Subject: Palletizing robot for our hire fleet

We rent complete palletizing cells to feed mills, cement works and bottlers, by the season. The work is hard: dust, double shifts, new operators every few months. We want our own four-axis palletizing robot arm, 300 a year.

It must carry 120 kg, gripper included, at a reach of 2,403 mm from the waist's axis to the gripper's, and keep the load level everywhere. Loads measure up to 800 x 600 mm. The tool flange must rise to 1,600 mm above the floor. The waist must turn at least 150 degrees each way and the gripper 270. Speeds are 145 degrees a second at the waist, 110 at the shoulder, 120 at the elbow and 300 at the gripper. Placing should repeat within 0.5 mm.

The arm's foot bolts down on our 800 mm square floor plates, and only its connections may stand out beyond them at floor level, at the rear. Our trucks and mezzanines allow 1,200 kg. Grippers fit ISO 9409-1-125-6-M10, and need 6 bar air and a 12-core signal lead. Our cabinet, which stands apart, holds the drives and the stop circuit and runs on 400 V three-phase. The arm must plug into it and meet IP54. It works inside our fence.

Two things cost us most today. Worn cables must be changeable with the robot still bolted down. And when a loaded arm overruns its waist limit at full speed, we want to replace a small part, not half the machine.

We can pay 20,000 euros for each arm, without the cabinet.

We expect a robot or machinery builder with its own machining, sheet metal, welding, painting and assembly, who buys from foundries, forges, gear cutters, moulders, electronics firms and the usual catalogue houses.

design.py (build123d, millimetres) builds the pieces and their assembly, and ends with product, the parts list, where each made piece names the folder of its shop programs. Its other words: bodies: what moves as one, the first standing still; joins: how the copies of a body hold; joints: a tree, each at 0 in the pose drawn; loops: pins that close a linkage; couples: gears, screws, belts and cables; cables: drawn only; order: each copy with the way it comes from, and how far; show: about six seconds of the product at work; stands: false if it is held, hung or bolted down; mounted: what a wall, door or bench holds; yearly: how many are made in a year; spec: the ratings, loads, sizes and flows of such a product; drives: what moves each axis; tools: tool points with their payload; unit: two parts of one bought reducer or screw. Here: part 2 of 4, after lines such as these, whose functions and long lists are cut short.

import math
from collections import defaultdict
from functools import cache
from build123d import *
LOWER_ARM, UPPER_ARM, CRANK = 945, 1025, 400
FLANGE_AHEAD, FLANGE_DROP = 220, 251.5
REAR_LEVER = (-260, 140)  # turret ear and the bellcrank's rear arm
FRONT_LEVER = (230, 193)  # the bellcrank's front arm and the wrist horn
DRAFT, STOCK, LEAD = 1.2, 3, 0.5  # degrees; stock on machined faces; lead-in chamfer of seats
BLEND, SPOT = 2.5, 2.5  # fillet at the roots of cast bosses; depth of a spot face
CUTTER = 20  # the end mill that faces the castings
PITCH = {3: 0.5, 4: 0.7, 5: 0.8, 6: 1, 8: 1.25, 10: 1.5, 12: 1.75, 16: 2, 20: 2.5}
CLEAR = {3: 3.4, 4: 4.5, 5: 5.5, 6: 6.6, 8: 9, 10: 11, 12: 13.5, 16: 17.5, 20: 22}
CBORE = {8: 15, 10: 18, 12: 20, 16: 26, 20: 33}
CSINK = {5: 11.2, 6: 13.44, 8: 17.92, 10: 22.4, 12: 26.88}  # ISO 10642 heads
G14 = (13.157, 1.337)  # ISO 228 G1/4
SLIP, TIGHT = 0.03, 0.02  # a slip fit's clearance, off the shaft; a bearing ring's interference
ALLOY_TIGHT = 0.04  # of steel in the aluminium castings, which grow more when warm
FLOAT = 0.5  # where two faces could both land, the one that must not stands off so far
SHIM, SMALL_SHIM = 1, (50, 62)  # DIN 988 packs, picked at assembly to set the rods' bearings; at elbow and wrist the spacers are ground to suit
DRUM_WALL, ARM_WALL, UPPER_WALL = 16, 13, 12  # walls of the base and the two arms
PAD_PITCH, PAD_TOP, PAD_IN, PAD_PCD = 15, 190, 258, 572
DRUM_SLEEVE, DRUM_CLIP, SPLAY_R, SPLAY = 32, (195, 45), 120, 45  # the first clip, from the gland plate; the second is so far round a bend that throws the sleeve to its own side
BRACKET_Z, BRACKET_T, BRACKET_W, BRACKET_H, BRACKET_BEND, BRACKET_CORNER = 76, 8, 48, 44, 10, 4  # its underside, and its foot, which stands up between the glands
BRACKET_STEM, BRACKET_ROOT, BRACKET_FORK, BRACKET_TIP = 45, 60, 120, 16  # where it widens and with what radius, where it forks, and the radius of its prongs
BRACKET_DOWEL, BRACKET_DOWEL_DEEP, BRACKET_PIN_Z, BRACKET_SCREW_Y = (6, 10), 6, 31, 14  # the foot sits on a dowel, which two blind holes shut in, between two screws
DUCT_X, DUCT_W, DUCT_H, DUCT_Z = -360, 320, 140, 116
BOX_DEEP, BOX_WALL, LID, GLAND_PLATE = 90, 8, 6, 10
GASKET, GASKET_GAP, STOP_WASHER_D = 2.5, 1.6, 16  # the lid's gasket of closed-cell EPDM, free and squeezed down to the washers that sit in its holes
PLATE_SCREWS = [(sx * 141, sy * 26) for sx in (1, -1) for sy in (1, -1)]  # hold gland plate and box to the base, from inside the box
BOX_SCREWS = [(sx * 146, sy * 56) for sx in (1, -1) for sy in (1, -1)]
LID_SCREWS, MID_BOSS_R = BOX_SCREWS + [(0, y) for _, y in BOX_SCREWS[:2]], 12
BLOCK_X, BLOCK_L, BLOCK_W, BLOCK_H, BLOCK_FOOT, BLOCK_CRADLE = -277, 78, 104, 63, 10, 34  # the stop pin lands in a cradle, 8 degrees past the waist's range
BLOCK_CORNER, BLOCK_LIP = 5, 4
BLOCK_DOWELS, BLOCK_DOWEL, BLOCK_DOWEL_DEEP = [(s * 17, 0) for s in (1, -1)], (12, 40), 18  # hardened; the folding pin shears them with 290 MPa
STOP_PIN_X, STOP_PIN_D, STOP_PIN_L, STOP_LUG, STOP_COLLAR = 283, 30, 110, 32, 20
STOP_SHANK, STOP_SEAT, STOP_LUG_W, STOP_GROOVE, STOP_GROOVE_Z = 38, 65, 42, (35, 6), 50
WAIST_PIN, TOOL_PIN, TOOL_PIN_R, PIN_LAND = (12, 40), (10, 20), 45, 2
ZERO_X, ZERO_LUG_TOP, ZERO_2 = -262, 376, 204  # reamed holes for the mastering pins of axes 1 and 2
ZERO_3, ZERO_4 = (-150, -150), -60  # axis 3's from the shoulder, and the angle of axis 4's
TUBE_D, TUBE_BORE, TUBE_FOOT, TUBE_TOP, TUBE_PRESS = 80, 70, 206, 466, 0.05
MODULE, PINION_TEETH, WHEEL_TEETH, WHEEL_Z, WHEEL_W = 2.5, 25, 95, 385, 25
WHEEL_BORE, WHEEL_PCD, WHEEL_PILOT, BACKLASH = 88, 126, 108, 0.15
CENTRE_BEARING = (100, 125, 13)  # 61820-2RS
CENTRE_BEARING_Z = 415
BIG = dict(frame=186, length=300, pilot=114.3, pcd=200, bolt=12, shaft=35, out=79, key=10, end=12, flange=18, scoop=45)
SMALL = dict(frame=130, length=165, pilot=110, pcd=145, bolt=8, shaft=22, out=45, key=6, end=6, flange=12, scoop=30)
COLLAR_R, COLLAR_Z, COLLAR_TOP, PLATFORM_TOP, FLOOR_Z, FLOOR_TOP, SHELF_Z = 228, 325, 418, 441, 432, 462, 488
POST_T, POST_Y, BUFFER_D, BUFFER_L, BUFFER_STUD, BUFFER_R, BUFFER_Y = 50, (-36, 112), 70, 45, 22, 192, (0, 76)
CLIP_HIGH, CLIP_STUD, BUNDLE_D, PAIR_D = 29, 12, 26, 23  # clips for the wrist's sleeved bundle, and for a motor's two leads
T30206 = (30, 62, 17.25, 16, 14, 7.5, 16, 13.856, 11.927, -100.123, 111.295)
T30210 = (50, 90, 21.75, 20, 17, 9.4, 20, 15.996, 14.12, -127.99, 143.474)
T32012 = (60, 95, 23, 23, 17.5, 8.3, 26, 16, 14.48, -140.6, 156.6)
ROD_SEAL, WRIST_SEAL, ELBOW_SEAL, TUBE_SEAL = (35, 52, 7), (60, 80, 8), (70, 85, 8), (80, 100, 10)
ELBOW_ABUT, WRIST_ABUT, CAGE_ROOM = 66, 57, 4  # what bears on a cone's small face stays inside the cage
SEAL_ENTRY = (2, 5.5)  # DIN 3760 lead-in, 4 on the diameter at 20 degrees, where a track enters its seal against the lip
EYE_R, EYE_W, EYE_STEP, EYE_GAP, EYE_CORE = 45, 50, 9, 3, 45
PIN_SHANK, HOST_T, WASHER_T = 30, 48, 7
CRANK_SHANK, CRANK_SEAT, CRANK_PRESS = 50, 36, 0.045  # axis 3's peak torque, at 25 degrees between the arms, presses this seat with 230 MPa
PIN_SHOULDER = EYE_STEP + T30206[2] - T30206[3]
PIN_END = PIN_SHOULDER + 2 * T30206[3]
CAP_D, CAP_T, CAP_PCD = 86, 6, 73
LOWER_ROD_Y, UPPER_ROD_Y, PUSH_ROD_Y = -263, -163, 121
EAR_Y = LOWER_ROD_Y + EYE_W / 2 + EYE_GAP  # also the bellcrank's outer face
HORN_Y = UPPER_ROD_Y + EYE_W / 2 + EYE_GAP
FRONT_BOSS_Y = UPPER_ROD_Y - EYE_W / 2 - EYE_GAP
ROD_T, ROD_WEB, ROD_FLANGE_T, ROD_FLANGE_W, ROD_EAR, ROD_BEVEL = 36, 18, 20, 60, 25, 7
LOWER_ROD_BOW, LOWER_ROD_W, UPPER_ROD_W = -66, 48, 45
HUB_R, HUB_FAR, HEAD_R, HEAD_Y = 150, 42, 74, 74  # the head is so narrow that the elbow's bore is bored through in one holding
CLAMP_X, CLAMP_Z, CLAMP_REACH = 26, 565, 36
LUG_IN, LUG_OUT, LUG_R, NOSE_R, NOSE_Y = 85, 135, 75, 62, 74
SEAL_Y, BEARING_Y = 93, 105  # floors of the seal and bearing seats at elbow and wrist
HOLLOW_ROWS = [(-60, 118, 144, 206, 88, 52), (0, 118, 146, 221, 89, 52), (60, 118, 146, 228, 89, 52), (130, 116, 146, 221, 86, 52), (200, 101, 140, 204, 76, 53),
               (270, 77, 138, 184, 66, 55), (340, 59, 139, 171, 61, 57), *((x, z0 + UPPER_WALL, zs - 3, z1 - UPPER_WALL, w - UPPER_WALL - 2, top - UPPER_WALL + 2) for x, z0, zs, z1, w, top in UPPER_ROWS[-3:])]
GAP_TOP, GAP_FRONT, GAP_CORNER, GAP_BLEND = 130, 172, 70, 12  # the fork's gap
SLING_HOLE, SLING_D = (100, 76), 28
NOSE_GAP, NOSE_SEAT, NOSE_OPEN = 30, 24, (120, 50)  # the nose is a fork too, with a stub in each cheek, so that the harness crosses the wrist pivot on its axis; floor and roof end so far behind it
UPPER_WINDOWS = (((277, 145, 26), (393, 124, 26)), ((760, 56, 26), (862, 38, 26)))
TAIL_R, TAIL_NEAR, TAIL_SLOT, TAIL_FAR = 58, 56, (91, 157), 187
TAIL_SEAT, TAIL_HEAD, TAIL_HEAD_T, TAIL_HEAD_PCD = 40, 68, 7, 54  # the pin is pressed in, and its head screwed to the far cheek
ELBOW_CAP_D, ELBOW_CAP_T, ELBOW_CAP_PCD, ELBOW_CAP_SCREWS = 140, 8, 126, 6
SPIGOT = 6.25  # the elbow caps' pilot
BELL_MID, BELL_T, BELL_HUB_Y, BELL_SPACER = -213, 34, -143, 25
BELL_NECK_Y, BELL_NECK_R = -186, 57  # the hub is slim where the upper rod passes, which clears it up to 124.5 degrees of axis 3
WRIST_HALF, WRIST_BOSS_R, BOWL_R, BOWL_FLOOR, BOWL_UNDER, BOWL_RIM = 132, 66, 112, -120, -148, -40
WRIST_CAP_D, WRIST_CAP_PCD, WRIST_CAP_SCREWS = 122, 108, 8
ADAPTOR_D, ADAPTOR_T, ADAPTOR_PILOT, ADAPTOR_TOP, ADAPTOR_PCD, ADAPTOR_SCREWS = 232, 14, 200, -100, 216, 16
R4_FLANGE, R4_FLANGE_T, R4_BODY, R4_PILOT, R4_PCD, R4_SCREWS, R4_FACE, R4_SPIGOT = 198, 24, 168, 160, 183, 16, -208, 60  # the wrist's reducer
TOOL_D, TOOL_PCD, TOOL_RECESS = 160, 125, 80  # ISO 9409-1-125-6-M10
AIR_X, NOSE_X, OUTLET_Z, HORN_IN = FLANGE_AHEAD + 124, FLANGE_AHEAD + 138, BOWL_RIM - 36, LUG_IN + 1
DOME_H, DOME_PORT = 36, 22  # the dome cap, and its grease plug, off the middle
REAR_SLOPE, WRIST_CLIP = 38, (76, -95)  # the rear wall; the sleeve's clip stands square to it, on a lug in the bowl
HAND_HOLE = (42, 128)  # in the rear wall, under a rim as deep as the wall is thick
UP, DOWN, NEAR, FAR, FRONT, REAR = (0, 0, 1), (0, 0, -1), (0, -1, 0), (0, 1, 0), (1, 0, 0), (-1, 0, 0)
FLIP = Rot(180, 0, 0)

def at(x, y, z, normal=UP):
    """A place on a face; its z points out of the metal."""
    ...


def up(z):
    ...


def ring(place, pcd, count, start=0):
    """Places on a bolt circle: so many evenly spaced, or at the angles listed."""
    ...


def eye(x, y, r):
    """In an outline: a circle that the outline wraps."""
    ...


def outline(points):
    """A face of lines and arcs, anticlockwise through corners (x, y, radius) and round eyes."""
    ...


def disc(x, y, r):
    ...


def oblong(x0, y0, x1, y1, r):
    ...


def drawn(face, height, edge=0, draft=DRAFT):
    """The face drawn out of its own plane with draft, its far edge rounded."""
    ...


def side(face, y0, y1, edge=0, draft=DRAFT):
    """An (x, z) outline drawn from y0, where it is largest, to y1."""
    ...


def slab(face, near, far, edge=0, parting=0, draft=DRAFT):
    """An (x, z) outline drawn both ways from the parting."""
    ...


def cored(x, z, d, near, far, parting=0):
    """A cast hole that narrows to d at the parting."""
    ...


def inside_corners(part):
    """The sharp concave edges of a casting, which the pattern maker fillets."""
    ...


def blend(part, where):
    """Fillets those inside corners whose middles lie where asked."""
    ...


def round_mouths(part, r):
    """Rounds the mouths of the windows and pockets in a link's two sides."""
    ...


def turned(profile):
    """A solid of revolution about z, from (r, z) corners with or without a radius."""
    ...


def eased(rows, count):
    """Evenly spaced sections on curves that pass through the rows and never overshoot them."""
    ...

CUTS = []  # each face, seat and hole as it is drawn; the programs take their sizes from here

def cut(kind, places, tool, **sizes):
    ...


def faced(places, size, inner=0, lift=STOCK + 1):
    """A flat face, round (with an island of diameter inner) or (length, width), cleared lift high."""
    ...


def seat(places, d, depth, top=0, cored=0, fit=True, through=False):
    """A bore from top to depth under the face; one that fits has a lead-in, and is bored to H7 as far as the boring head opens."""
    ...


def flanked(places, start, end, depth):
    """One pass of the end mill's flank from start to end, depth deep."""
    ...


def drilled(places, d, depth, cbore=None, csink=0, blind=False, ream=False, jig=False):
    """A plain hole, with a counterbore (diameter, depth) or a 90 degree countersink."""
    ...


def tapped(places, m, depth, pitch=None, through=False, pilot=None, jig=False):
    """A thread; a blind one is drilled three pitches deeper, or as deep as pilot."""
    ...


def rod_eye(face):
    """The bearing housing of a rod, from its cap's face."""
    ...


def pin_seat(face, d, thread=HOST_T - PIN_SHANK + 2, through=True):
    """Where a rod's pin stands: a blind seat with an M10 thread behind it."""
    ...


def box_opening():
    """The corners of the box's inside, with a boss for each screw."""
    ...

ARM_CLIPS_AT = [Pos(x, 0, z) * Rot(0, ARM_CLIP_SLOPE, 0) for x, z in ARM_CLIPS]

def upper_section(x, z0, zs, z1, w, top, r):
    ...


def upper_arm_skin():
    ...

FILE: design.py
@cache
def upper_arm_core():
    x, r = UPPER_ARM, GAP_BLEND + 4
    gap = outline([(-125, -125, r), (GAP_FRONT + 25, -125, r), (GAP_FRONT + 25, GAP_TOP + 15, r), (-58, GAP_TOP + 15, r), (-58, 76, 40), (-125, 20, 20)])
    plan = oblong(-180, -LUG_IN - 1, GAP_FRONT, LUG_IN + 1, GAP_CORNER)
    floor, roof = (outline([eye(x - back + NOSE_GAP, 0, NOSE_GAP - 0.5), (x + 100, -NOSE_GAP - 1), (x + 100, NOSE_GAP + 1)]) for back in NOSE_OPEN)
    with BuildPart() as p:
        add(Solid.make_loft([upper_section(*row, 6) for row in eased(HOLLOW_ROWS, 25)][:-2]))
        add(slab(gap, -LUG_IN, LUG_IN, GAP_BLEND) & up(-130) * Solid.extrude(plan, (0, 0, 130 + GAP_TOP)))
        add([slab(outline([eye(*c) for c in window]), -125, 125, draft=0) for window in UPPER_WINDOWS])
        add(slab(disc(0, 0, 36), -LUG_OUT - 35, LUG_OUT + 35, draft=0))
        add(slab(disc(*SLING_HOLE, SLING_D / 2), -LUG_OUT - 20, LUG_OUT + 20, draft=0))
        add(up(-100) * Solid.extrude(floor, (0, 0, 146)) + Solid.extrude(roof, (0, 0, 100)))
    return p.part


def make_upper_arm():
    with BuildPart() as p:
        add(upper_arm_skin())
        add(upper_arm_core(), mode=Mode.SUBTRACT)
        for s, way in ((-1, NEAR), (1, FAR)):
            lug, nose = at(0, s * LUG_OUT, 0, way), at(UPPER_ARM, s * NOSE_Y, 0, way)
            faced(lug, 2 * LUG_R + 2, 60)
            seat(lug, T32012[1] - ALLOY_TIGHT, LUG_OUT - BEARING_Y, cored=70)
            seat(lug, ELBOW_SEAL[1], LUG_OUT - SEAL_Y, top=LUG_OUT - BEARING_Y, cored=70)
            seat(lug, 78, LUG_OUT - LUG_IN, top=LUG_OUT - SEAL_Y, cored=70, fit=False, through=True)
            tapped(ring(lug, ELBOW_CAP_PCD, ELBOW_CAP_SCREWS, 90), 5, 14)
            faced(nose, 100)
            seat(nose, T30210[0], NOSE_SEAT)
            tapped(nose * up(-NOSE_SEAT), 12, NOSE_Y - NOSE_SEAT - NOSE_GAP, through=True)
        near, far = at(-CRANK, TAIL_NEAR - 1, 0, NEAR), at(-CRANK, TAIL_FAR + 1, 0, FAR)
        faced([near, far], 76)
        seat(near, TAIL_SEAT, TAIL_SLOT[0] - TAIL_NEAR + 1, through=True)
        seat(far, TAIL_SEAT, TAIL_FAR + 1 - TAIL_SLOT[1], through=True)
        tapped(ring(far, TAIL_HEAD_PCD, 4, 45), 5, 15)
        tapped([place * up(-UPPER_WALL - FLOAT) * FLIP for place in ARM_CLIPS_AT], 8, UPPER_WALL + 1, through=True, jig=True)
    return p.part


# ======================================================================== levelling links and push rod
@cache
def bellcrank_skin():
    near, far = BELL_MID - BELL_T / 2, BELL_MID + BELL_T / 2
    window = outline([eye(-168, 114, 20), (-71, 42, 7), (-12, 121, LUG_R + 7), (62, 54, 7), eye(150, 151, 20)])
    with BuildPart() as p:
        add(slab(outline([eye(0, 0, 64), eye(*FRONT_LEVER, 30), eye(*REAR_LEVER, 32)]), near, far, 4, BELL_MID))
        add([side(window, near - 1, BELL_MID, 0, 3), side(window, far + 1, BELL_MID, 0, 3)], mode=Mode.SUBTRACT)
        round_mouths(p.part, 3)
        add(slab(disc(0, 0, LUG_R), EAR_Y - STOCK, BELL_NECK_Y, 0, BELL_MID))
        add(side(disc(0, 0, BELL_NECK_R), BELL_NECK_Y - 1, BELL_HUB_Y + STOCK))
        add(slab(disc(*FRONT_LEVER, 43), EAR_Y - STOCK, FRONT_BOSS_Y + STOCK, 0, BELL_MID))
        add(slab(disc(*REAR_LEVER, 43), EAR_Y - STOCK, EAR_Y + HOST_T, 0, BELL_MID))
        add(cored(0, 0, 76, EAR_Y - STOCK, BELL_HUB_Y + STOCK, BELL_MID), mode=Mode.SUBTRACT)
        fillet(inside_corners(p.solid()), BLEND)
    return p.part


def make_bellcrank():
    with BuildPart() as p:
        add(bellcrank_skin())
        hub, front = at(0, EAR_Y, 0, NEAR), at(FRONT_LEVER[0], EAR_Y, FRONT_LEVER[1], NEAR)
        deep = SPIGOT + 2 * T32012[2] + BELL_SPACER
        faced(hub, 2 * LUG_R + 10, 60)
        faced(at(0, BELL_HUB_Y, 0, FAR), 2 * BELL_NECK_R + 10, 60)
        seat(hub, T32012[1], deep, cored=76)
        seat(hub, ELBOW_SEAL[1], BELL_HUB_Y - EAR_Y, top=deep, cored=76, through=True)
        tapped(ring(hub, ELBOW_CAP_PCD, ELBOW_CAP_SCREWS, 90), 5, 14)
        pin_seat(at(REAR_LEVER[0], EAR_Y, REAR_LEVER[1], NEAR), 96, HOST_T - PIN_SHANK - 0.5)
        faced([front, at(FRONT_LEVER[0], FRONT_BOSS_Y, FRONT_LEVER[1], FAR)], 96)
        seat(front, T30206[0], FRONT_BOSS_Y - EAR_Y, through=True)
    return p.part


ELBOW_SPACER = BEARING_Y + T32012[2] - T32012[3] - HEAD_Y
WRIST_SPACER = BEARING_Y + T30210[2] - T30210[3] - NOSE_Y
LOWER_HALF, UPPER_HALF = (LOWER_ARM / 2, LOWER_ROD_BOW, LOWER_ROD_W), (UPPER_ARM / 2, 0, UPPER_ROD_W)


def rod_bolts(bow, width):
    return [(bow + s * (width / 2 + ROD_EAR - 9), y) for s in (1, -1) for y in (-19, 0, 19)]


def rod_dowels(bow):
    return [(bow, y) for y in (-14, 14)]


@cache
def rod_half_skin(length, bow, width):
    """Half a levelling rod, from its eye at the origin up to the flange in the rod's middle."""
    a, b, end = bow - width / 2, bow + width / 2, length - ROD_FLANGE_T + 6
    if bow:
        bar = outline([eye(0, 0, EYE_R - 2), (b, 150, 260), (b, end), (a, end), (a, 125, 300)])
        pocket = outline([eye(-41, 80, 22), (b - 9, 160, 250), eye(bow, length - 72, width / 2 - 9), (a + 9, 150, 280)])
    else:
        bar = outline([eye(0, 0, EYE_R - 2), (b, 58, 60), (b, end), (a, end), (a, 58, 60)])
        pocket = oblong(a + 9, 78, b - 9, length - 70, 12)
    with BuildPart() as p:
        add(slab(bar, -ROD_T / 2, ROD_T / 2, 3, draft=2))
        add([side(pocket, s * (ROD_T / 2 + 1), s * ROD_WEB / 2, 3, 5) for s in (1, -1)], mode=Mode.SUBTRACT)
        round_mouths(p.part, 2)
        add(slab(disc(0, 0, EYE_R + 0.5), -EYE_W / 2 - STOCK, EYE_W / 2 + STOCK))
        fillet(inside_corners(p.solid()), BLEND)
        add(cored(0, 0, EYE_CORE, -EYE_W / 2 - STOCK, EYE_W / 2 + STOCK), mode=Mode.SUBTRACT)
        flange = slab(oblong(a - ROD_EAR, length - ROD_FLANGE_T - 2.5, b + ROD_EAR, length + STOCK, 2), -ROD_FLANGE_W / 2, ROD_FLANGE_W / 2)
        tip = (width + ROD_FLANGE_W) / 2 + ROD_EAR - ROD_BEVEL
        add(flange & Solid.extrude(outline([(bow + tip, 0), (bow, tip), (bow - tip, 0), (bow, -tip)]), (0, 0, length + 10)))
    return p.part


def rod_half(length, bow, width, hand=1):
    """hand -1 gives the mirrored half."""
    skin, deep = rod_half_skin(length, bow, width), ROD_FLANGE_W / 2 + 0.5
    reach, r = width / 2 + ROD_EAR + CUTTER, CUTTER / 2
    with BuildPart() as p:
        add(skin if hand > 0 else skin.mirror(Plane.XY))
        rod_eye(at(0, -EYE_W / 2, 0, NEAR))
        for way in (NEAR, FAR):
            edge, front, back = at(0, way[1] * ROD_FLANGE_W / 2, 0, way), -way[1] * hand * (length + r), -way[1] * hand * (length - ROD_FLANGE_T - r)
            flanked(edge, (bow - reach, front), (bow + reach, front), deep)
            for s in (1, -1):  # the flange's back, under the bolts
                flanked(edge, (bow + s * reach, back), (bow + s * (width / 2 + r + 0.5), back), deep)
        way = UP if hand > 0 else DOWN
        drilled([at(x, y, hand * length, way) for x, y in rod_bolts(bow, width)], CLEAR[6], ROD_FLANGE_T, jig=True)
        drilled([at(x, y, hand * length, way) for x, y in rod_dowels(bow)], 8, 10.2, blind=True, ream=True, jig=True)
    return p.part


def make_lower_rod_foot():
    return rod_half(*LOWER_HALF)


def make_lower_rod_head():
    return rod_half(*LOWER_HALF, -1)


def make_upper_rod_half():
    return rod_half(*UPPER_HALF)


@cache
def push_rod_skin():
    bar = outline([eye(0, 0, 54), (3, 215, 500), (3, 440, 700), (31, 630, 900), eye(0, LOWER_ARM, EYE_R - 1), (-81, 430, 3500)])
    pockets = [outline([eye(-36, 248, 20), eye(-40, 479, 21)]), outline([(-55, 622, 12), (-16, 570, 14), (14, 596, 14), (28, 826, 12), (-43, 826, 12)])]
    with BuildPart() as p:
        add(slab(bar, -20, 20, 4, draft=2))
        add([side(pocket, s * 21, s * 8, 3, 5) for s in (1, -1) for pocket in pockets], mode=Mode.SUBTRACT)
        round_mouths(p.part, 2)
        add([slab(disc(0, z, EYE_R + 0.5), -EYE_W / 2 - STOCK, EYE_W / 2 + STOCK) for z in (0, LOWER_ARM)])
        add([hole for z in (0, LOWER_ARM) for hole in cored(0, z, EYE_CORE, -EYE_W / 2 - STOCK, EYE_W / 2 + STOCK)], mode=Mode.SUBTRACT)
        fillet(inside_corners(p.solid()), BLEND)
    return p.part


def make_push_rod():
    with BuildPart() as p:
        add(push_rod_skin())
        for z in (0, LOWER_ARM):
            rod_eye(at(0, EYE_W / 2, z, FAR))
        drilled([at(11, 8, z, FAR) for z in (741, 780)], 11, 16)
    return p.part


# ======================================================================== wrist housing
AIR_PORT = at(AIR_X, 0, BOWL_RIM)
AIR_OUTLET, USER_PORT = at(NOSE_X - SPOT, 0, OUTLET_Z, FRONT), at(128, WRIST_HALF - SPOT, -80, FAR)  # the gripper's air and signals
WRIST_CLIP_AT = Pos(WRIST_CLIP[0], 0, WRIST_CLIP[1]) * Rot(0, REAR_SLOPE, 0)


@cache
def wrist_skin():
    low, nose = BOWL_UNDER - 5.5, NOSE_X
    floor = [(92, low, 6), (nose + 8, low)]
    near = outline([*floor, (nose + 8, -52), (265, 70, 130), (265, 150, 40), eye(*FRONT_LEVER, 38), (180, 168, 30), (168, 60, 100), eye(0, 0, WRIST_BOSS_R + 2)])
    far = outline([*floor, (nose + 8, BOWL_RIM + 3), (130, BOWL_RIM + 3, 110), eye(0, 0, WRIST_BOSS_R + 2)])
    plan = outline([(-100, -WRIST_HALF - 0.5), (nose, -WRIST_HALF - 0.5, WRIST_HALF), (nose, WRIST_HALF + 0.5, WRIST_HALF), (-100, WRIST_HALF + 0.5)])
    with BuildPart() as p:
        add([side(near, 0, -WRIST_HALF, 4, 1.05), side(far, 0, WRIST_HALF, 4, 1.05)])
        add(up(-200) * Solid.extrude(plan, (0, 0, 500)), mode=Mode.INTERSECT)
        add(slab(disc(0, 0, WRIST_BOSS_R - 1), -LUG_OUT - STOCK, LUG_OUT + STOCK))
        add(side(disc(*FRONT_LEVER, 43), 0, HORN_Y - STOCK))
        blend(p.part, lambda x, y, z: abs(y) > 1)
    return p.part


@cache
def wrist_core():
    with BuildPart() as p:
        add(slab(outline([(-110, -112, 8), (12, -112, 8), (12, -84, 3), (22, -84, 4), (72, BOWL_FLOOR, 10), (FLANGE_AHEAD, BOWL_FLOOR, 4), (FLANGE_AHEAD, 280, 8), (-110, 280, 8)]), -LUG_IN, LUG_IN, 3))
        add(Pos(FLANGE_AHEAD, 0, 0) * turned([(0, -200), (ADAPTOR_PILOT / 2 - STOCK, -200), (ADAPTOR_PILOT / 2 - STOCK, BOWL_FLOOR - 1), (BOWL_R, BOWL_FLOOR - 1, 6), (BOWL_R, 90), (LUG_IN - 2, 140), (LUG_IN - 2, 279), (0, 279)]))
        add(slab(outline([(200, BOWL_RIM + 3.5), (400, BOWL_RIM + 3.5), (400, 278), (200, 278)]), -42, 42, draft=0))
        add(slab(oblong(200, 120, 330, 277, 5), -LUG_IN + 0.5, 0.5, draft=0))
        add(slab(oblong(160, 150, 320, 276, 5), -HORN_IN, 1, draft=0))  # a flat for the horn pin's washer
        add(slab(disc(0, 0, 30), -LUG_OUT - 30, LUG_OUT + 30, draft=0))
        add(side(outline([(70, -88, 8), (98, -116, 8), (205, -116, 8), (205, -54, 8), (112, -54, 20), (76, -36, 6)]), 0, WRIST_HALF - 16, 5))  # the side walls are cored out
        add(side(outline([(70, -88, 8), (98, -116, 8), (205, -116, 8), (245, 130, 10), (198, 130, 10), (180, 42, 60), (76, 42, 8)]), 0, 16 - WRIST_HALF, 5))
        add(Pos(44, 0, -107) * Rot(0, REAR_SLOPE, 0) * up(-45) * Solid.extrude(oblong(-HAND_HOLE[0] / 2, -HAND_HOLE[1] / 2, HAND_HOLE[0] / 2, HAND_HOLE[1] / 2, 20), (0, 0, 70)))  # hand hole in the rear wall
        add(Pos(73, 0, -135) * Rot(0, 50, 0) * up(-30) * Solid.extrude(oblong(-7, -26, 7, 26, 6.5), (0, 0, 56)))  # drain slot below it
        add(WRIST_CLIP_AT * slab(outline([(-10, 0, 2), (-10, -22, 4), (4, -32, 2), (34, -12, 2), (11, 0, 2)]), -12, 12, draft=0), mode=Mode.SUBTRACT)  # the clip's lug
    return p.part


def make_wrist_housing():
    with BuildPart() as p:
        add(wrist_skin())
        add(wrist_core(), mode=Mode.SUBTRACT)
        for s, way in ((-1, NEAR), (1, FAR)):
            boss = at(0, s * LUG_OUT, 0, way)
            faced(boss, 2 * WRIST_BOSS_R + 4, 48, lift=7)
            seat(boss, T30210[1] - ALLOY_TIGHT, LUG_OUT - BEARING_Y, cored=58)
            seat(boss, WRIST_SEAL[1], LUG_OUT - SEAL_Y, top=LUG_OUT - BEARING_Y, cored=58)
            seat(boss, 68, LUG_OUT - LUG_IN, top=LUG_OUT - SEAL_Y, cored=58, fit=False, through=True)
            tapped(ring(boss, WRIST_CAP_PCD, WRIST_CAP_SCREWS), 5, 12)
        horn = at(FRONT_LEVER[0], HORN_Y, FRONT_LEVER[1], NEAR)
        faced(horn, 96)
        seat(horn, T30206[0], -HORN_Y - HORN_IN, through=True)
        under = at(FLANGE_AHEAD, 0, BOWL_UNDER, DOWN)
        faced(under, (300, 280), lift=7)
        seat(under, ADAPTOR_PILOT, BOWL_FLOOR - BOWL_UNDER, cored=ADAPTOR_PILOT - 8, through=True)
        tapped(ring(under, ADAPTOR_PCD, ADAPTOR_SCREWS), 8, 18)
        tapped(WRIST_CLIP_AT, 8, CLIP_STUD + 3, jig=True)
        faced(AIR_PORT, 36)
        tapped(AIR_PORT, G14[0], 11, pitch=G14[1], pilot=45)
        faced([AIR_OUTLET, USER_PORT], 26)
        tapped(AIR_OUTLET, G14[0], 14.5, pitch=G14[1], pilot=17, jig=True)
        tapped(USER_PORT, 16, 14, pitch=1.5, through=True, jig=True)
    return p.part


# ======================================================================== turned pieces
def stepped(outside, inside=None, lead=LEAD, root=0, entry=None):
    """A turned body. outside and inside list z, diameter, z, diameter, ... z from the bottom up; each outer corner gets a lead-in, the first a longer one (entry: across, along) if given, and a shoulder's root may be sloped."""
    inside = inside or (outside[0], 0, outside[-1])
    chain = lambda row: [(row[k] / 2, row[k + j]) for k in range(1, len(row), 2) for j in (-1, 1)]
    corners = [Vector(p) for p in chain(outside) + chain(inside)[::-1]]
    profile = []
    for a, b, c in zip(corners[-1:] + corners, corners, corners[1:] + corners):
        size = min(lead, (b - a).length / 2.5, (c - b).length / 2.5) if (b - a).cross(c - b).Z > 0 else root
        profile += [b + (a - b).normalized() * size, b + (c - b).normalized() * size] if size and b.X > 0 else [b]
    if entry:
        profile[:2] = corners[0] - (entry[0], 0), corners[0] + (0, entry[1])
    profile = [(round(p.X, 3), round(p.Y, 3)) for p in profile]
    CUTS.append(dict(kind="profile", places=[], profile=profile))
    with BuildSketch(Plane.XZ) as section:
        Polygon(*profile, align=None)
    revolve(section.sketch, Axis.Z)


PIN_COLLAR = (-EYE_GAP, 46, -0.5, ROD_SEAL[0], PIN_SHOULDER, T30206[0], PIN_END - 0.5)


def make_rod_pin():
    with BuildPart() as p:
        stepped((-EYE_GAP - PIN_SHANK, T30206[0] - SLIP, *PIN_COLLAR))
        drilled(up(PIN_COLLAR[-1]), CLEAR[10], PIN_COLLAR[-1] + EYE_GAP + PIN_SHANK)
    return p.part


def make_crank_pin():
    end = -EYE_GAP - CRANK_SEAT
    with BuildPart() as p:
        stepped((end, CRANK_SHANK + CRANK_PRESS, -EYE_GAP, CRANK_SHANK + 10, *PIN_COLLAR[2:]))
        tapped(up(PIN_COLLAR[-1]), 10, 22)
        tapped(up(end) * FLIP, 12, 22)
    return p.part


def make_front_pin():
    end = -EYE_GAP - (FRONT_BOSS_Y - EAR_Y) + 0.5
    with BuildPart() as p:
        stepped((end, T30206[0] - SLIP, *PIN_COLLAR))
        tapped(up(PIN_COLLAR[-1]), 10, 22)
        tapped(up(end) * FLIP, 12, 28)
    return p.part


def end_washer(d, thick, m):
    with BuildPart() as p:
        stepped((0, d, thick))
        drilled(up(thick), CLEAR[m], thick, csink=CSINK[m])
    return p.part


def make_pin_washer():
    return end_washer(38, WASHER_T, 10)


def make_pinion_washer():
    return end_washer(48, 9, 12)


def make_shaft_washer():
    return end_washer(ELBOW_ABUT, 9, 12)


def make_pin_retainer():
    with BuildPart() as p:
        stepped((0, 80, 9, 38, 11), lead=1)
        drilled(up(11), CLEAR[12], 11, csink=CSINK[12])
    return p.part


def rod_cap(inside):
    spigot = EYE_STEP + 2 * T30206[2] + SHIM - EYE_W
    with BuildPart() as p:
        stepped((spigot, T30206[1] - 0.05, 0, CAP_D, CAP_T), (spigot, *inside, CAP_T))
        drilled(ring(up(CAP_T), CAP_PCD, 4, 45), CLEAR[5], CAP_T, csink=CSINK[5], jig=True)
    return p.part


def make_rod_cap():
    return rod_cap((53, 1, 0))


def make_rod_seal_cap():
    return rod_cap((ROD_SEAL[1],))


TAIL_EYE_Y = PUSH_ROD_Y - EYE_W / 2  # the tail pin's heights count from the eye's inner face, like the other pins'
TAIL_NEAR_Z, TAIL_FAR_Z = TAIL_NEAR - 1 - TAIL_EYE_Y, TAIL_FAR + 1 - TAIL_EYE_Y
TAIL_PLUG_T, TAIL_PLUG_PCD = 6, 19
TAIL_PLUG_END = TAIL_NEAR_Z - FLOAT - TAIL_PLUG_T

def make_tail_pin():
    end = TAIL_NEAR_Z + 2.5
    with BuildPart() as p:
        stepped((end, T30206[0] + TIGHT / 2, PIN_END, ROD_SEAL[0], TAIL_SLOT[1] + 1 - TAIL_EYE_Y, TAIL_SEAT + ALLOY_TIGHT, TAIL_FAR_Z, TAIL_HEAD, TAIL_FAR_Z + TAIL_HEAD_T))
        drilled(ring(up(TAIL_FAR_Z + TAIL_HEAD_T), TAIL_HEAD_PCD, 4, 45), CLEAR[5], TAIL_HEAD_T, csink=CSINK[5], jig=True)
        tapped(ring(up(end) * FLIP, TAIL_PLUG_PCD, 4, 45), 5, 14, jig=True)
    return p.part


def make_tail_plug():
    """Pressed into the near cheek and slipped over the tail pin; it clamps the bearings' inner rings."""
    end = TAIL_PLUG_END
    with BuildPart() as p:
        stepped((end, 60, TAIL_NEAR_Z - FLOAT, TAIL_SEAT + ALLOY_TIGHT, TAIL_SLOT[0] - 1 - TAIL_EYE_Y, ROD_SEAL[0], PIN_SHOULDER), (end, 0, TAIL_NEAR_Z + 2, T30206[0] + SLIP, PIN_SHOULDER))
        drilled(ring(up(end) * FLIP, TAIL_PLUG_PCD, 4, 45), CLEAR[5], TAIL_PLUG_T + 2.5, csink=CSINK[5], jig=True)
    return p.part


# The elbow's two stub shafts, heights from the arm's middle plane; an M20 bolt at 300 N m draws them together
STUB_COLLAR = BEARING_Y + T32012[2]
BELL_BEARING = -EAR_Y - SPIGOT - 2 * T32012[2] - BELL_SPACER  # back of the bellcrank's inner bearing
STUB_END = -EAR_Y - SPIGOT - T32012[2] + T32012[3]
STUB_IN = 8


def make_elbow_shaft():
    with BuildPart() as p:
        stepped((STUB_IN, T32012[0] - SLIP, HEAD_Y, T32012[0], STUB_COLLAR, ELBOW_SEAL[0], BELL_BEARING - CAGE_ROOM, ELBOW_ABUT, BELL_BEARING, T32012[0], STUB_END - 0.5), lead=1)
        tapped(up(STUB_IN) * FLIP, 20, 40)
        tapped(up(STUB_END - 0.5), 12, 26)
    return p.part


def make_elbow_stub():
    end = STUB_COLLAR + 8
    with BuildPart() as p:
        stepped((STUB_IN, T32012[0] - SLIP, HEAD_Y, T32012[0], STUB_COLLAR, ELBOW_SEAL[0], end), (STUB_IN, CLEAR[20], end - 21, CBORE[20], end), lead=1)
    return p.part


def spacer(length, bore, track, abut):
    """Carries a seal, and bears on a cone's small face."""
    with BuildPart() as p:
        stepped((0, track, length - CAGE_ROOM, abut, length), (0, bore + 0.1, length), entry=SEAL_ENTRY)
    return p.part


def make_elbow_spacer():
    return spacer(ELBOW_SPACER, T32012[0], ELBOW_SEAL[0], ELBOW_ABUT)


def make_bellcrank_spacer():
    with BuildPart() as p:
        stepped((0, ELBOW_ABUT, BELL_SPACER), (0, T32012[0] + 0.1, BELL_SPACER))
    return p.part


def elbow_lid(thick, inside):
    with BuildPart() as p:
        stepped((-SPIGOT, T32012[1] - 0.1, 0, ELBOW_CAP_D, thick), (-SPIGOT, *inside, thick))
        drilled(ring(up(thick), ELBOW_CAP_PCD, ELBOW_CAP_SCREWS, 90), CLEAR[5], thick, csink=CSINK[5], jig=True)
    return p.part


def make_elbow_cap():
    return elbow_lid(ELBOW_CAP_T, (86, 4, 0))


def make_elbow_seal_cover():
    return elbow_lid(6, (ELBOW_SEAL[1],))


WRIST_COLLAR = BEARING_Y + T30210[2]
WRIST_STUB_END, WRIST_SCREW_Y = WRIST_COLLAR + 7, WRIST_COLLAR - 5.25


def make_wrist_stub():
    """Heights from the arm's middle plane. An M12 screw at 70 N m draws its head onto cone and spacer, and these onto the nose's cheek."""
    foot = NOSE_Y - NOSE_SEAT + FLOAT
    with BuildPart() as p:
        stepped((foot, T30210[0] - SLIP, NOSE_Y, T30210[0], WRIST_COLLAR, 62, WRIST_STUB_END), (foot, CLEAR[12], WRIST_SCREW_Y, CBORE[12], WRIST_STUB_END), lead=1)
    return p.part


def make_wrist_spacer():
    return spacer(WRIST_SPACER, T30210[0], WRIST_SEAL[0], WRIST_ABUT)


def wrist_lid(outside, room, port=False):
    with BuildPart() as p:
        stepped((-5, T30210[1] - 0.1, 0, WRIST_CAP_D, *outside), (-5, 76, room, 0, outside[-1]), lead=1)
        drilled(ring(up(outside[0]), WRIST_CAP_PCD, WRIST_CAP_SCREWS), CLEAR[5], outside[0], csink=CSINK[5], jig=True)
        if port:
            tapped(Pos(0, DOME_PORT, outside[-1]), 10, outside[-1] - room, pitch=1, through=True, jig=True)
    return p.part


def make_wrist_dome_cap():
    return wrist_lid((10, 84, DOME_H), 27, port=True)


def make_wrist_flat_cap():
    return wrist_lid((10,), 3)


R4_TOP = BOWL_UNDER - ADAPTOR_T
WRIST_PORTS = ring(up(ADAPTOR_TOP), 148, [0, 180])
ADAPTOR_WEB = 30  # the motor's threads end in it, short of the grease


def make_wrist_adaptor():
    with BuildPart() as p:
        stepped((R4_TOP, ADAPTOR_D, BOWL_UNDER, ADAPTOR_PILOT - 0.1, ADAPTOR_TOP), (R4_TOP, R4_PILOT, ADAPTOR_TOP - ADAPTOR_WEB, SMALL["pilot"], ADAPTOR_TOP), lead=1)
        under = up(R4_TOP) * FLIP
        drilled(ring(under, ADAPTOR_PCD, ADAPTOR_SCREWS), CLEAR[8], ADAPTOR_T, jig=True)
        tapped(ring(under, R4_PCD, R4_SCREWS), 8, 19, jig=True)
        tapped(ring(up(ADAPTOR_TOP), SMALL["pcd"], 4, 45), SMALL["bolt"], 20, jig=True)
        tapped(WRIST_PORTS, 10, 11, pitch=1, pilot=ADAPTOR_WEB + 1, jig=True)
        drilled(Rot(0, 0, ZERO_4) * at(ADAPTOR_D / 2, 0, R4_TOP + ADAPTOR_T / 2, FRONT), 6, 6, blind=True, ream=True, jig=True)
    return p.part


TOOL_T, TOOL_SCREWS = FLANGE_DROP + R4_FACE, [60, 120, 180, 240, 300]


def make_tool_flange():
    """z = 0 is the tool's face, after ISO 9409-1-125-6-M10."""
    with BuildPart() as p:
        stepped((0, TOOL_D, TOOL_T), (0, TOOL_RECESS, 8, 40, TOOL_T - 6, R4_SPIGOT, TOOL_T), lead=1)
        tapped(ring(FLIP, TOOL_PCD, 6, 30), 10, 20)
        drilled(ring(FLIP, TOOL_PCD, 1), 10, 12, blind=True, ream=True)
        drilled(ring(FLIP, TOOL_PCD, TOOL_SCREWS), CLEAR[12], TOOL_T, cbore=(CBORE[12], 13.5))
        drilled(Pos(TOOL_PIN_R, 0, TOOL_T), TOOL_PIN[0], TOOL_PIN[1] / 2 + 1, blind=True, ream=True, jig=True)
        drilled(Rot(0, 0, ZERO_4) * at(TOOL_D / 2, 0, 22, FRONT), 6, 6, blind=True, ream=True, jig=True)  # at zero it stands under the adaptor's hole
    return p.part


def make_cable_tube():
    with BuildPart() as p:
        stepped((TUBE_FOOT, TUBE_D + TUBE_PRESS, TUBE_TOP), (TUBE_FOOT, TUBE_BORE, TUBE_TOP), lead=1.5)
    return p.part


def teeth(count):
    """The outline of a spur gear with a tooth on +x; each 20 degree involute flank is drawn as one arc"""
    pitch = MODULE * count / 2
    base, tip, root = pitch * math.cos(math.radians(20)), pitch + MODULE, pitch - 1.25 * MODULE
    involute = lambda r: math.tan(a := math.acos(min(base / r, 1))) - a
    half = lambda r: (math.pi * MODULE / 2 - BACKLASH) / 2 / pitch + involute(pitch) - involute(r)
    spot = lambda r, a: (r * math.cos(a), r * math.sin(a))
    low, step, edges = max(base, root + 0.3 * MODULE), 2 * math.pi / count, []
    for k in range(count):
        a, mid = k * step, (low + tip) / 2
        edges += [Edge.make_three_point_arc(*(spot(r, a + s * half(r)) for r in (low, mid, tip))) for s in (1, -1)]
        edges.append(Edge.make_line(spot(tip, a - half(tip)), spot(tip, a + half(tip))))
        floor = half(low) + 0.22 * MODULE / root
        edges += [Edge.make_line(spot(low, a + s * half(low)), spot(root, a + s * floor)) for s in (1, -1)]
        edges.append(Edge.make_line(spot(root, a + floor), spot(root, a + step - floor)))
    return Face(Wire(edges))


def gear_blank(count, z0, z1, outside, inside):
    stepped(outside, inside)
    gaps = disc(0, 0, MODULE * (count / 2 + 2)) - teeth(count)
    extrude(up(z0) * gaps, amount=z1 - z0, dir=UP, mode=Mode.SUBTRACT)


def make_centre_wheel():
    top = WHEEL_Z + WHEEL_W
    with BuildPart() as p:
        gear_blank(WHEEL_TEETH, WHEEL_Z, top, (WHEEL_Z, MODULE * (WHEEL_TEETH + 2), top, 106, CENTRE_BEARING_Z, CENTRE_BEARING[0] + TIGHT, CENTRE_BEARING_Z + CENTRE_BEARING[2]),
                   (WHEEL_Z, WHEEL_PILOT, WHEEL_Z + 5, WHEEL_BORE, CENTRE_BEARING_Z + CENTRE_BEARING[2]))
        drilled(ring(up(top), WHEEL_PCD, 6), CLEAR[8], WHEEL_W, cbore=(CBORE[8], 9))
    return p.part


PINION_Z, PINION_TOP, KEY_DEEP = WHEEL_Z - 2, SHELF_Z - 6, 3.3


def make_waist_pinion():
    top = WHEEL_Z + WHEEL_W + 2
    with BuildPart() as p:
        gear_blank(PINION_TEETH, PINION_Z, top, (PINION_Z, MODULE * (PINION_TEETH + 2), top, 54, PINION_TOP), (PINION_Z, BIG["shaft"], PINION_TOP))
        with Locations((0, 0, PINION_Z)):  # DIN 6885 keyway
            Box(BIG["shaft"] / 2 + KEY_DEEP, BIG["key"], PINION_TOP - PINION_Z, align=(Align.MIN, Align.CENTER, Align.MIN), mode=Mode.SUBTRACT)
    return p.part


def make_stop_pin():
    with BuildPart() as p:
        stepped((-STOP_PIN_L, STOP_PIN_D, -STOP_COLLAR, STOP_SHANK - SLIP, STOP_SEAT), lead=1, root=2.5)
        low, high = (STOP_GROOVE_Z + s * STOP_GROOVE[1] / 2 for s in (-1, 1))
        cut("groove", Pos(), tube(STOP_SHANK + 1, low, high, STOP_GROOVE[0]), d=STOP_GROOVE[0], low=low, high=high)  # for the set screw
    return p.part


BLOCK_SCREWS = [(-PAD_PCD / 2 * math.cos(math.radians(PAD_PITCH / 2)) - BLOCK_X, s * PAD_PCD / 2 * math.sin(math.radians(PAD_PITCH / 2))) for s in (1, -1)]


def make_stop_block():
    with BuildPart() as p:
        with BuildSketch():
            RectangleRounded(BLOCK_L, BLOCK_W, BLOCK_CORNER)
        extrude(amount=BLOCK_H)
        cradles = {s: Pos(-BLOCK_X, 0, BLOCK_H) * Rot(0, 0, 180 + s * PAD_PITCH / 2) * Pos(STOP_PIN_X, 0) for s in (1, -1)}  # on the pin's circle, over the screws
        for s, cradle in cradles.items():
            for wall in (-(BLOCK_CRADLE - CUTTER) / 2, (BLOCK_CRADLE - CUTTER) / 2):
                flanked(cradle, (wall, s * BLOCK_CRADLE), (wall, 0), BLOCK_H - BLOCK_FOOT)
        seat(list(cradles.values()), BLOCK_CRADLE, BLOCK_H - BLOCK_FOOT, fit=False)
        drilled([Pos(x, y, BLOCK_FOOT) for x, y in BLOCK_SCREWS], CLEAR[12], BLOCK_FOOT)
        drilled(Pos(ZERO_X - BLOCK_X, 0, BLOCK_H), 10, 15, blind=True, ream=True)
        drilled([Pos(x, y, 0) * FLIP for x, y in BLOCK_DOWELS], BLOCK_DOWEL[0] + SLIP, BLOCK_DOWEL[1] - BLOCK_DOWEL_DEEP + 1, blind=True, ream=True, jig=True)  # the dowels are tight in the base only
    return p.part


# ======================================================================== connector box: gland plate, harness bracket, lid and board
HEAVY_SOCKETS, HEAVY_CUTOUT, HEAVY_HOLES = [(56, 0), (110, 0)], (35, 86), [(sx * 16, sy * 51.5) for sx in (1, -1) for sy in (1, -1)]  # size 16B
SIGNAL_SOCKET, AIR_INLET, LID_R = (-62, -35), (-116, 22), 7
CELL_HOLDER, CELL = (-112, -26), (26.2, 50)  # IEC size C
BOARD, BOARD_AT, BOARD_T, STANDOFF = (118, 62), (-34, 11), 2, 10
BOARD_HOLES = [(sx * (BOARD[0] / 2 - 5), sy * (BOARD[1] / 2 - 5)) for sx in (1, -1) for sy in (1, -1)]
BUTTONS = [(-35 + 19 * k, -32) for k in range(4)]
BOARD_PLUGS = {"supply": (34, -22), "brakes": (32, 22), "buttons": (-6, 22), "backup": (-40, 22), "cell": (-40, -22)}
POWER_GLANDS = [(62, 28), (62, -6), (110, 11), (110, -23)]  # each under its contacts, in a lane of its own
SIGNAL_GLANDS, AIR_GLAND, USER_GLAND = [(-60, 24), (-44, -24), (-10, -20), (-38, 12)], (-100, -25), (36, -22)
GLANDS = {20: (25, 27, 8, 14), 16: (19, 23, 7, 10)}  # thread: across flats, height, thread length, thickest cable
LID_EARTH, PLATE_EARTH = (28, -56), (120, 50)
BRACKET_HEEL, BRACKET_PIN = BRACKET_BEND + BRACKET_T, (0, DUCT_Z - BRACKET_Z - BRACKET_PIN_Z)  # where its bend ends, and its dowel on the gland plate
BRACKET_SCREWS = [(s * BRACKET_SCREW_Y, BRACKET_PIN[1]) for s in (1, -1)]
DRUM_CLIPS = {s: [Pos(DRUM_CLIP[0], s * (DRUM_CLIP[1] + SPLAY_R), BRACKET_T) * Rot(0, 0, s * a) * Pos(0, -s * SPLAY_R) for a in (0, SPLAY)] for s in (1, -1)}


def lid_sketch(holes):
    with BuildSketch() as s:
        RectangleRounded(DUCT_W, DUCT_H, LID_R)
        with Locations(*LID_SCREWS):
            Circle(holes / 2, mode=Mode.SUBTRACT)
    return s.sketch


def make_gland_plate():
    with BuildPart() as p:
        with BuildSketch():
            RectangleRounded(DUCT_W, DUCT_H, LID_R)
        extrude(amount=GLAND_PLATE)
        on_top = lambda *spots: [Pos(x, y, GLAND_PLATE) for x, y in spots]
        drilled([Pos(x, y) * FLIP for x, y in BOX_SCREWS], CLEAR[8], GLAND_PLATE, csink=CSINK[8] + 0.6, jig=True)
        drilled(on_top(*PLATE_SCREWS), CLEAR[8], GLAND_PLATE, jig=True)
        tapped(on_top(*POWER_GLANDS, AIR_GLAND), 20, GLAND_PLATE, pitch=1.5, through=True, jig=True)
        tapped(on_top(*SIGNAL_GLANDS, USER_GLAND), 16, GLAND_PLATE, pitch=1.5, through=True, jig=True)
        tapped(on_top(PLATE_EARTH), 5, GLAND_PLATE, through=True, jig=True)
        tapped(on_top(*BRACKET_SCREWS), 6, GLAND_PLATE, through=True, jig=True)
        drilled(Pos(*BRACKET_PIN) * FLIP, BRACKET_DOWEL[0], BRACKET_DOWEL_DEEP, blind=True, ream=True, jig=True)
    return p.part


def bracket_fork():
    """The harness bracket's flat part, with a prong for each sleeve."""
    (x, y, _), w = DRUM_CLIPS[1][-1].position, BRACKET_W / 2
    return outline([(BRACKET_HEEL, -w), (BRACKET_STEM, -w, BRACKET_ROOT), eye(x, -y, BRACKET_TIP), (BRACKET_FORK, 0, BRACKET_TIP), eye(x, y, BRACKET_TIP), (BRACKET_STEM, w, BRACKET_ROOT), (BRACKET_HEEL, w)])


def make_harness_bracket():
    """Its foot lies on x = 0, and its underside on z = 0."""
    w = BRACKET_W / 2
    foot = Plane.YZ * outline([(-w, BRACKET_HEEL), (w, BRACKET_HEEL), (w, BRACKET_H, BRACKET_CORNER), (-w, BRACKET_H, BRACKET_CORNER)])
    with BuildPart() as p:
        extrude(bracket_fork(), amount=BRACKET_T, dir=UP)
        revolve(p.faces().sort_by(Axis.X)[0], Axis((BRACKET_HEEL, 0, BRACKET_HEEL), FAR), 90)
        extrude(foot, amount=BRACKET_T, dir=FRONT)
        drilled([at(BRACKET_T, y, BRACKET_PIN_Z, FRONT) for y, _ in BRACKET_SCREWS], CLEAR[6], BRACKET_T, jig=True)
        drilled(at(0, 0, BRACKET_PIN_Z, REAR), BRACKET_DOWEL[0] + 0.3, BRACKET_DOWEL[1] - BRACKET_DOWEL_DEEP + FLOAT, blind=True, jig=True)
        tapped([*DRUM_CLIPS[1], *DRUM_CLIPS[-1]], 8, BRACKET_T, through=True, jig=True)
    return p.part


def make_box_lid():
    with BuildPart() as p:
        with BuildSketch():
            add(lid_sketch(CLEAR[8]))
            with Locations(*HEAVY_SOCKETS):
                RectangleRounded(*HEAVY_CUTOUT, 2, mode=Mode.SUBTRACT)
            with Locations(SIGNAL_SOCKET):
                Circle(25.4 / 2, mode=Mode.SUBTRACT)
            with Locations(AIR_INLET):
                Circle(20.4 / 2, mode=Mode.SUBTRACT)
            with Locations(CELL_HOLDER):
                Circle(32.4 / 2, mode=Mode.SUBTRACT)
            with Locations(*BUTTONS):
                Circle(12.3 / 2, mode=Mode.SUBTRACT)
        extrude(amount=LID)
        tapped([Pos(a + x, b + y, LID) for a, b in HEAVY_SOCKETS for x, y in HEAVY_HOLES], 4, LID, through=True, jig=True)
        drilled([Pos(BOARD_AT[0] + x, BOARD_AT[1] + y, LID) for x, y in BOARD_HOLES], CLEAR[3], LID, jig=True)
        tapped(Pos(*LID_EARTH, LID), 5, LID, through=True, jig=True)
    return p.part


def make_box_gasket():
    with BuildPart() as p:
        with BuildSketch():
            add(lid_sketch(STOP_WASHER_D))
            add(outline(box_opening()), mode=Mode.SUBTRACT)
        extrude(amount=GASKET)
    return p.part


def make_brake_board():
    with BuildPart() as p:
        with BuildSketch():
            Rectangle(*BOARD)
            with Locations(*BOARD_HOLES):
                Circle(1.6, mode=Mode.SUBTRACT)
        extrude(amount=BOARD_T)
    return p.part


# ======================================================================== bought parts, to their catalogue sizes
def tube(d, z0, z1, bore=0):
    return turned([(bore / 2, z0), (d / 2, z0), (d / 2, z1), (bore / 2, z1)])


def hexagon(flats, z0, z1):
    return up(z0) * Solid.extrude(outline([(flats / math.sqrt(3) * math.cos(k * math.pi / 3), flats / math.sqrt(3) * math.sin(k * math.pi / 3)) for k in range(6)]), (0, 0, z1 - z0))


def pins(places, d, depth):
    """Plain holes in a bought part."""
    add([place * tube(d, -depth, 0) for place in places], mode=Mode.SUBTRACT)


def ring_groove(place, bore):
    add(place * tube(bore + 8, -2.3, 0, bore), mode=Mode.SUBTRACT)


def threads(places, d, depth, male=False, pitch=None):
    return [{"male": male, "d": d, "pitch": pitch or PITCH[d], "from": list(p.position), "to": list((p * up(-depth)).position)} for p in places]


@cache
def screw(size, sunk=False):
    m, length = (int(v) for v in size[1:].split("x"))
    head, key = {3: (5.5, 2.5), 4: (7, 3), 5: (8.5, 4), 6: (10, 5), 8: (13, 6), 10: (16, 8), 12: (18, 10), 16: (24, 14), 20: (30, 17)}[m]
    top = [(m / 2, (m - CSINK[m]) / 2), (CSINK[m] / 2, 0), (0, 0)] if sunk else [(m / 2, 0), (head / 2, 0), (head / 2, 0.9 * m), (head / 2 - 0.1 * m, m), (0, m)]
    with BuildPart() as p:
        add(turned([(0, -length), (m / 2 - 0.5, -length), (m / 2, 0.5 - length), *top]))
        add(hexagon(0.62 * m, -0.44 * m, 0) if sunk else hexagon(key, 0.45 * m, m), mode=Mode.SUBTRACT)
    return p.part


def make_nut():
    return hexagon(10, 0, 5.2) & turned([(3, 0), (5, 0), (6, 0.8), (6, 4.4), (5, 5.2), (3, 5.2)])


def make_stop_washer():
    return tube(STOP_WASHER_D, 0, GASKET_GAP, 8.4)


def make_set_screw():
    return turned([(0, -16), (2, -16), (2.5, -15.5), (2.5, 0), (0, 0)]) - hexagon(2.5, -3, 0)


def shim(size):
    return tube(size[1] - 0.05, 0, SHIM, size[0] + 0.05)


SAFETY_WASHER, TOOTHED_WASHER, TERMINAL_T, TERMINAL_L = 2, 1, 0.8, 17.8


def make_safety_washer():
    return tube(24, 0, SAFETY_WASHER, 17)


def toothed_washer(m):
    return tube({5: 10, 8: 15}[m], 0, TOOTHED_WASHER, m + 0.3)


def make_ring_terminal():
    """The wire leaves along x."""
    with BuildPart() as p:
        add([tube(9.5, 0, TERMINAL_T), Pos(0, -1.7, 0) * Solid.make_box(8, 3.4, TERMINAL_T), at(0, 0, 2, FRONT) * tube(4.9, 7.3, TERMINAL_L)])
        add([tube(5.3, 0, TERMINAL_T), at(0, 0, 2, FRONT) * tube(3.6, 11, TERMINAL_L)], mode=Mode.SUBTRACT)
    return p.part


def gland(thread):
    """Sealing ring, body and dome nut."""
    flats, high, long, bore = GLANDS[thread]
    with BuildPart() as p:
        add([tube(thread, -long, 0), tube(flats, 0, 1), hexagon(flats, 1, 0.24 * high), hexagon(flats, 0.28 * high, 0.64 * high)])
        add(turned([(0, 0), (0.48 * flats, 0), (0.48 * flats, high, 0.15 * flats), (0, high)]))
        add(tube(bore, -long, high), mode=Mode.SUBTRACT)
    return p.part


def dowel(d, length=20):
    return turned([(0, 0), (d / 2 - 0.8, 0), (d / 2, 0.8), (d / 2, length - 0.8), (d / 2 - 0.8, length), (0, length)])


def diamond_pin(d, length):
    """The round lower half is pressed in; the upper half is relieved to two lands, which face along y."""
    r, slope = (d - SLIP) / 2, math.tan(math.radians(30))
    tip = math.sqrt(r ** 2 - PIN_LAND ** 2 / 4) + PIN_LAND / 2 / slope
    head = disc(0, 0, r) & outline([(0, -tip), (tip * slope, 0), (0, tip), (-tip * slope, 0)])
    with BuildPart() as p:
        add(dowel(d, length))
        extrude(up(length / 2) * (disc(0, 0, d) - head), amount=length / 2, dir=UP, mode=Mode.SUBTRACT)
    return p.part


def o_ring(bore):
    return Solid.make_torus(bore / 2 + 1.5, 1.5)


def taper_cup(size):
    _, od, _, _, width, _, _, angle, _, apex, _ = size
    slope = math.tan(math.radians(angle))
    return turned([(0.04 - apex * slope, 0), (od / 2, 0, 1), (od / 2, width), (0.04 + (width - apex) * slope, width)])


def taper_cone(size):
    """Inner ring and rollers."""
    bore, od, t, b, _, roller, count, angle, lean, apex, s = size
    half = math.radians(angle - lean)
    slope, long = math.tan(math.radians(lean) - half), 0.68 * b
    low, high = t - 0.87 * b, t - 0.19 * b
    r_low, r_high = (low - apex) * slope + 0.05, (high - apex) * slope + 0.05
    with BuildPart() as p:
        with Locations(*[Rot(0, 0, 360 * k / count) * up(apex) * Rot(0, lean, 0) * up(s) for k in range(count)]):
            Cone((s - long / 2) * math.tan(half), (s + long / 2) * math.tan(half), long)
        add(turned([(bore / 2, t - b), (r_low + 0.12 * roller, t - b), (r_low + 0.12 * roller, low), (r_low + 0.3, low), (r_high + 0.3, high), (r_high + 0.35 * roller, high), (r_high + 0.35 * roller, t), (bore / 2, t, 1)]))
    return p.part


def ball_ring(size, outer):
    """One ring of a sealed deep groove ball bearing; the outer one carries the seals and the inner one the row of balls, drawn as one ring"""
    bore, od, width = size
    land, ball = bore + 0.33 * (od - bore), 0.28 * (od - bore)
    row = lambda play: up(width / 2) * Solid.make_torus((bore + od) / 4, ball / 2 + play)
    if not outer:
        return tube(land, 0, width, bore) + row(0)
    lip = od / 2 - 0.17 * (od - bore)
    return turned([(land / 2 + 0.03, 0.5), (lip, 0.5), (lip, 0), (od / 2, 0), (od / 2, width), (lip, width), (lip, width - 0.5), (land / 2 + 0.03, width - 0.5)]) - row(SLIP)


def lip_seal(size):
    """Its air side lies on z = 0."""
    r, h, w = size[0] / 2, (size[1] - size[0]) / 2, size[2]
    case = [(0.93, 0), (1, 0.1), (1, 0.9), (0.93, 1), (0.76, 1), (0.72, 0.95), (0.72, 0.28)]
    lip = [(0.3, 0.28), (0.3, 0.56), (0.4, 0.66), (0.36, 0.88), (0.23, 0.95), (0, 0.72), (0.205, 0.28), (0.22, 0)]
    return turned([(r + a * h, b * w) for a, b in case] + [(r + a * w, b * w) for a, b in lip])


GREASE_NIPPLE_D = 10  # thread, major diameter
GREASE_NIPPLE_DEEP = 5.5  # length of the thread
GREASE_NIPPLE_AF = 11  # hexagon, across flats
GREASE_NIPPLE_BODY = 3  # height of the hexagon
GREASE_NIPPLE_ANGLE = 0  # the head's lean from the thread's axis
GREASE_NIPPLE_Z = 3  # height at which the head's axis leaves the thread's
GREASE_NIPPLE_OUT = 0  # along the head's axis to its foot
GREASE_NIPPLE_HEAD = 6.5  # diameter of the head's bead, which the coupler grips


def make_grease_nipple_nipple():
    lean = math.radians(GREASE_NIPPLE_ANGLE)
    along = (math.sin(lean), 0, math.cos(lean))
    with BuildPart() as nipple:
        Cylinder(GREASE_NIPPLE_D / 2, GREASE_NIPPLE_DEEP, align=(Align.CENTER, Align.CENTER, Align.MAX))
        chamfer(nipple.edges().group_by(Axis.Z)[0], 0.6)
        with BuildSketch():
            RegularPolygon(GREASE_NIPPLE_AF / 2, 6, major_radius=False, rotation=30)  # a flat faces +x
        extrude(amount=GREASE_NIPPLE_BODY)
        with BuildSketch(Plane(origin=(0, 0, GREASE_NIPPLE_Z), x_dir=(along[2], 0, -along[0]), z_dir=(0, -1, 0))):  # half the head
            f = GREASE_NIPPLE_OUT
            Polygon((0, 0), (3, 0), (3, f), (2.45, f + 1.4), (2.45, f + 2.8), (GREASE_NIPPLE_HEAD / 2, f + 3.8), (GREASE_NIPPLE_HEAD / 2, f + 4.9), (1.6, f + 7.5), (0, f + 7.5), align=None)
        revolve(axis=Axis((0, 0, GREASE_NIPPLE_Z), along))
        with Locations(Plane(origin=(0, 0, GREASE_NIPPLE_Z), x_dir=(along[2], 0, -along[0]), z_dir=along).offset(GREASE_NIPPLE_OUT + 7.5)):
            Cylinder(1, 1, mode=Mode.SUBTRACT)
            with Locations((0, 0, -0.9)):
                Sphere(0.9)  # the ball that closes it
        with Locations((0, 0, -GREASE_NIPPLE_DEEP)):
            Cylinder(1.25, GREASE_NIPPLE_DEEP + GREASE_NIPPLE_Z, align=(Align.CENTER, Align.CENTER, Align.MIN), mode=Mode.SUBTRACT)
    return nipple.part


def make_drain_plug():
    return turned([(0, -8), (4.4, -8), (5, -7.4), (5, -0.6), (4.4, 0), (0, 0)]) - hexagon(5, -4, 0)


def make_air_fitting():
    return tube(G14[0], -7, 0) + hexagon(17, 0, 5.5) + tube(16.8, 5.5, 21) + tube(14, 21, 24) - tube(10, 3, 24) - tube(7.5, -7, 3)


def make_buffer():
    return turned([(0, -BUFFER_STUD), (5, -BUFFER_STUD), (5, 0), (BUFFER_D / 2, 0), (BUFFER_D / 2, BUFFER_L, 4), (0, BUFFER_L)])


def make_tube_bush():
    """Lines a mouth of the cable tube, whose end is z = 0."""
    return turned([(TUBE_BORE / 2 - 2.5, -12), (TUBE_BORE / 2, -12), (TUBE_BORE / 2, 0), (TUBE_BORE / 2 + 2.5, 0), (TUBE_BORE / 2 + 2.5, 3), (TUBE_BORE / 2 - 2.5, 3, 2.5)])


def make_harness_clamp():
    """A ring about z, on a foot that lies on y = 0."""
    with BuildPart() as p:
        add(Pos(0, -3, 0) * tube(48, -14, 14))
        add(Pos(15, -6, -12) * Solid.make_box(CLAMP_REACH - 8, 6, 24))
        add(Pos(0, -3, 0) * tube(BUNDLE_D, -14, 14), mode=Mode.SUBTRACT)
        pins([at(CLAMP_REACH, -6, 0, NEAR)], CLEAR[6], 6)
    return p.part


def clip(bore):
    """A hinged ring about x, on a stud."""
    hoop = at(0, 0, CLIP_HIGH, FRONT)
    with BuildPart() as p:
        add([hoop * tube(bore + 8, -10, 10), hexagon(13, 0, CLIP_HIGH - bore / 2), tube(8, -CLIP_STUD, 0)])
        add(hoop * tube(bore, -10, 10), mode=Mode.SUBTRACT)
    return p.part


HEXAGON_STANDOFF_M = 3  # thread, major diameter
HEXAGON_STANDOFF_L = 10  # length
HEXAGON_STANDOFF_AF = 5.5  # width across flats
HEXAGON_STANDOFF_DEPTH = 5.0  # thread depth from each end; half of L where it runs right through


def make_hexagon_standoff_standoff():
    up = (Align.CENTER, Align.CENTER, Align.MIN)
    with BuildPart() as standoff:
        Cylinder(0.59 * HEXAGON_STANDOFF_AF, HEXAGON_STANDOFF_L, align=up)
        chamfer(standoff.edges().filter_by(GeomType.CIRCLE), 0.08 * HEXAGON_STANDOFF_AF)  # turned ends, which cut the hexagon's corners
        with BuildSketch():
            RegularPolygon(HEXAGON_STANDOFF_AF / 2, 6, major_radius=False, rotation=30)
        extrude(amount=HEXAGON_STANDOFF_L, mode=Mode.INTERSECT)
        with Locations((0, 0, 0), (0, 0, HEXAGON_STANDOFF_L - HEXAGON_STANDOFF_DEPTH)):
            Cylinder(HEXAGON_STANDOFF_M / 2, HEXAGON_STANDOFF_DEPTH, align=up, mode=Mode.SUBTRACT)  # threads, at their major diameter
    return standoff.part


HEAVY_BEHIND = 14


def heavy_socket(coding):
    """Bulkhead housing with its insert and two locking levers; its coding pin stands to one side or the other."""
    with BuildPart() as p:
        add([drawn(oblong(-21.5, -56.5, 21.5, 56.5, 4), 4, 0, 0), drawn(oblong(-19, -45, 19, 45, 4), 28, 1, 0), drawn(oblong(-17, -42, 17, 42, 2), -HEAVY_BEHIND, 0, 0)])
        add(up(20) * drawn(oblong(-16, -41, 16, 41, 2), 8, 0, 0), mode=Mode.SUBTRACT)
        add(Pos(12 * coding, 37) * tube(4, 19, 27))
        for s in (1, -1):
            lever = Pos(0, s * 30, 14) * Rot(-s * 66, 0, 0)
            add([lever * Pos(x - 1.25, -5, -5) * Solid.make_box(2.5, 10, 42) for x in (-21.5, 21.5)])
            add([lever * at(0, 0, 33, FRONT) * tube(7, -22, 22), *(lever * at(x, 0, 0, FRONT) * tube(6, -2.5, 2.5) for x in (-21, 21))])
        pins([Pos(x, y, 4) for x, y in HEAVY_HOLES], CLEAR[4], 4)
    return p.part
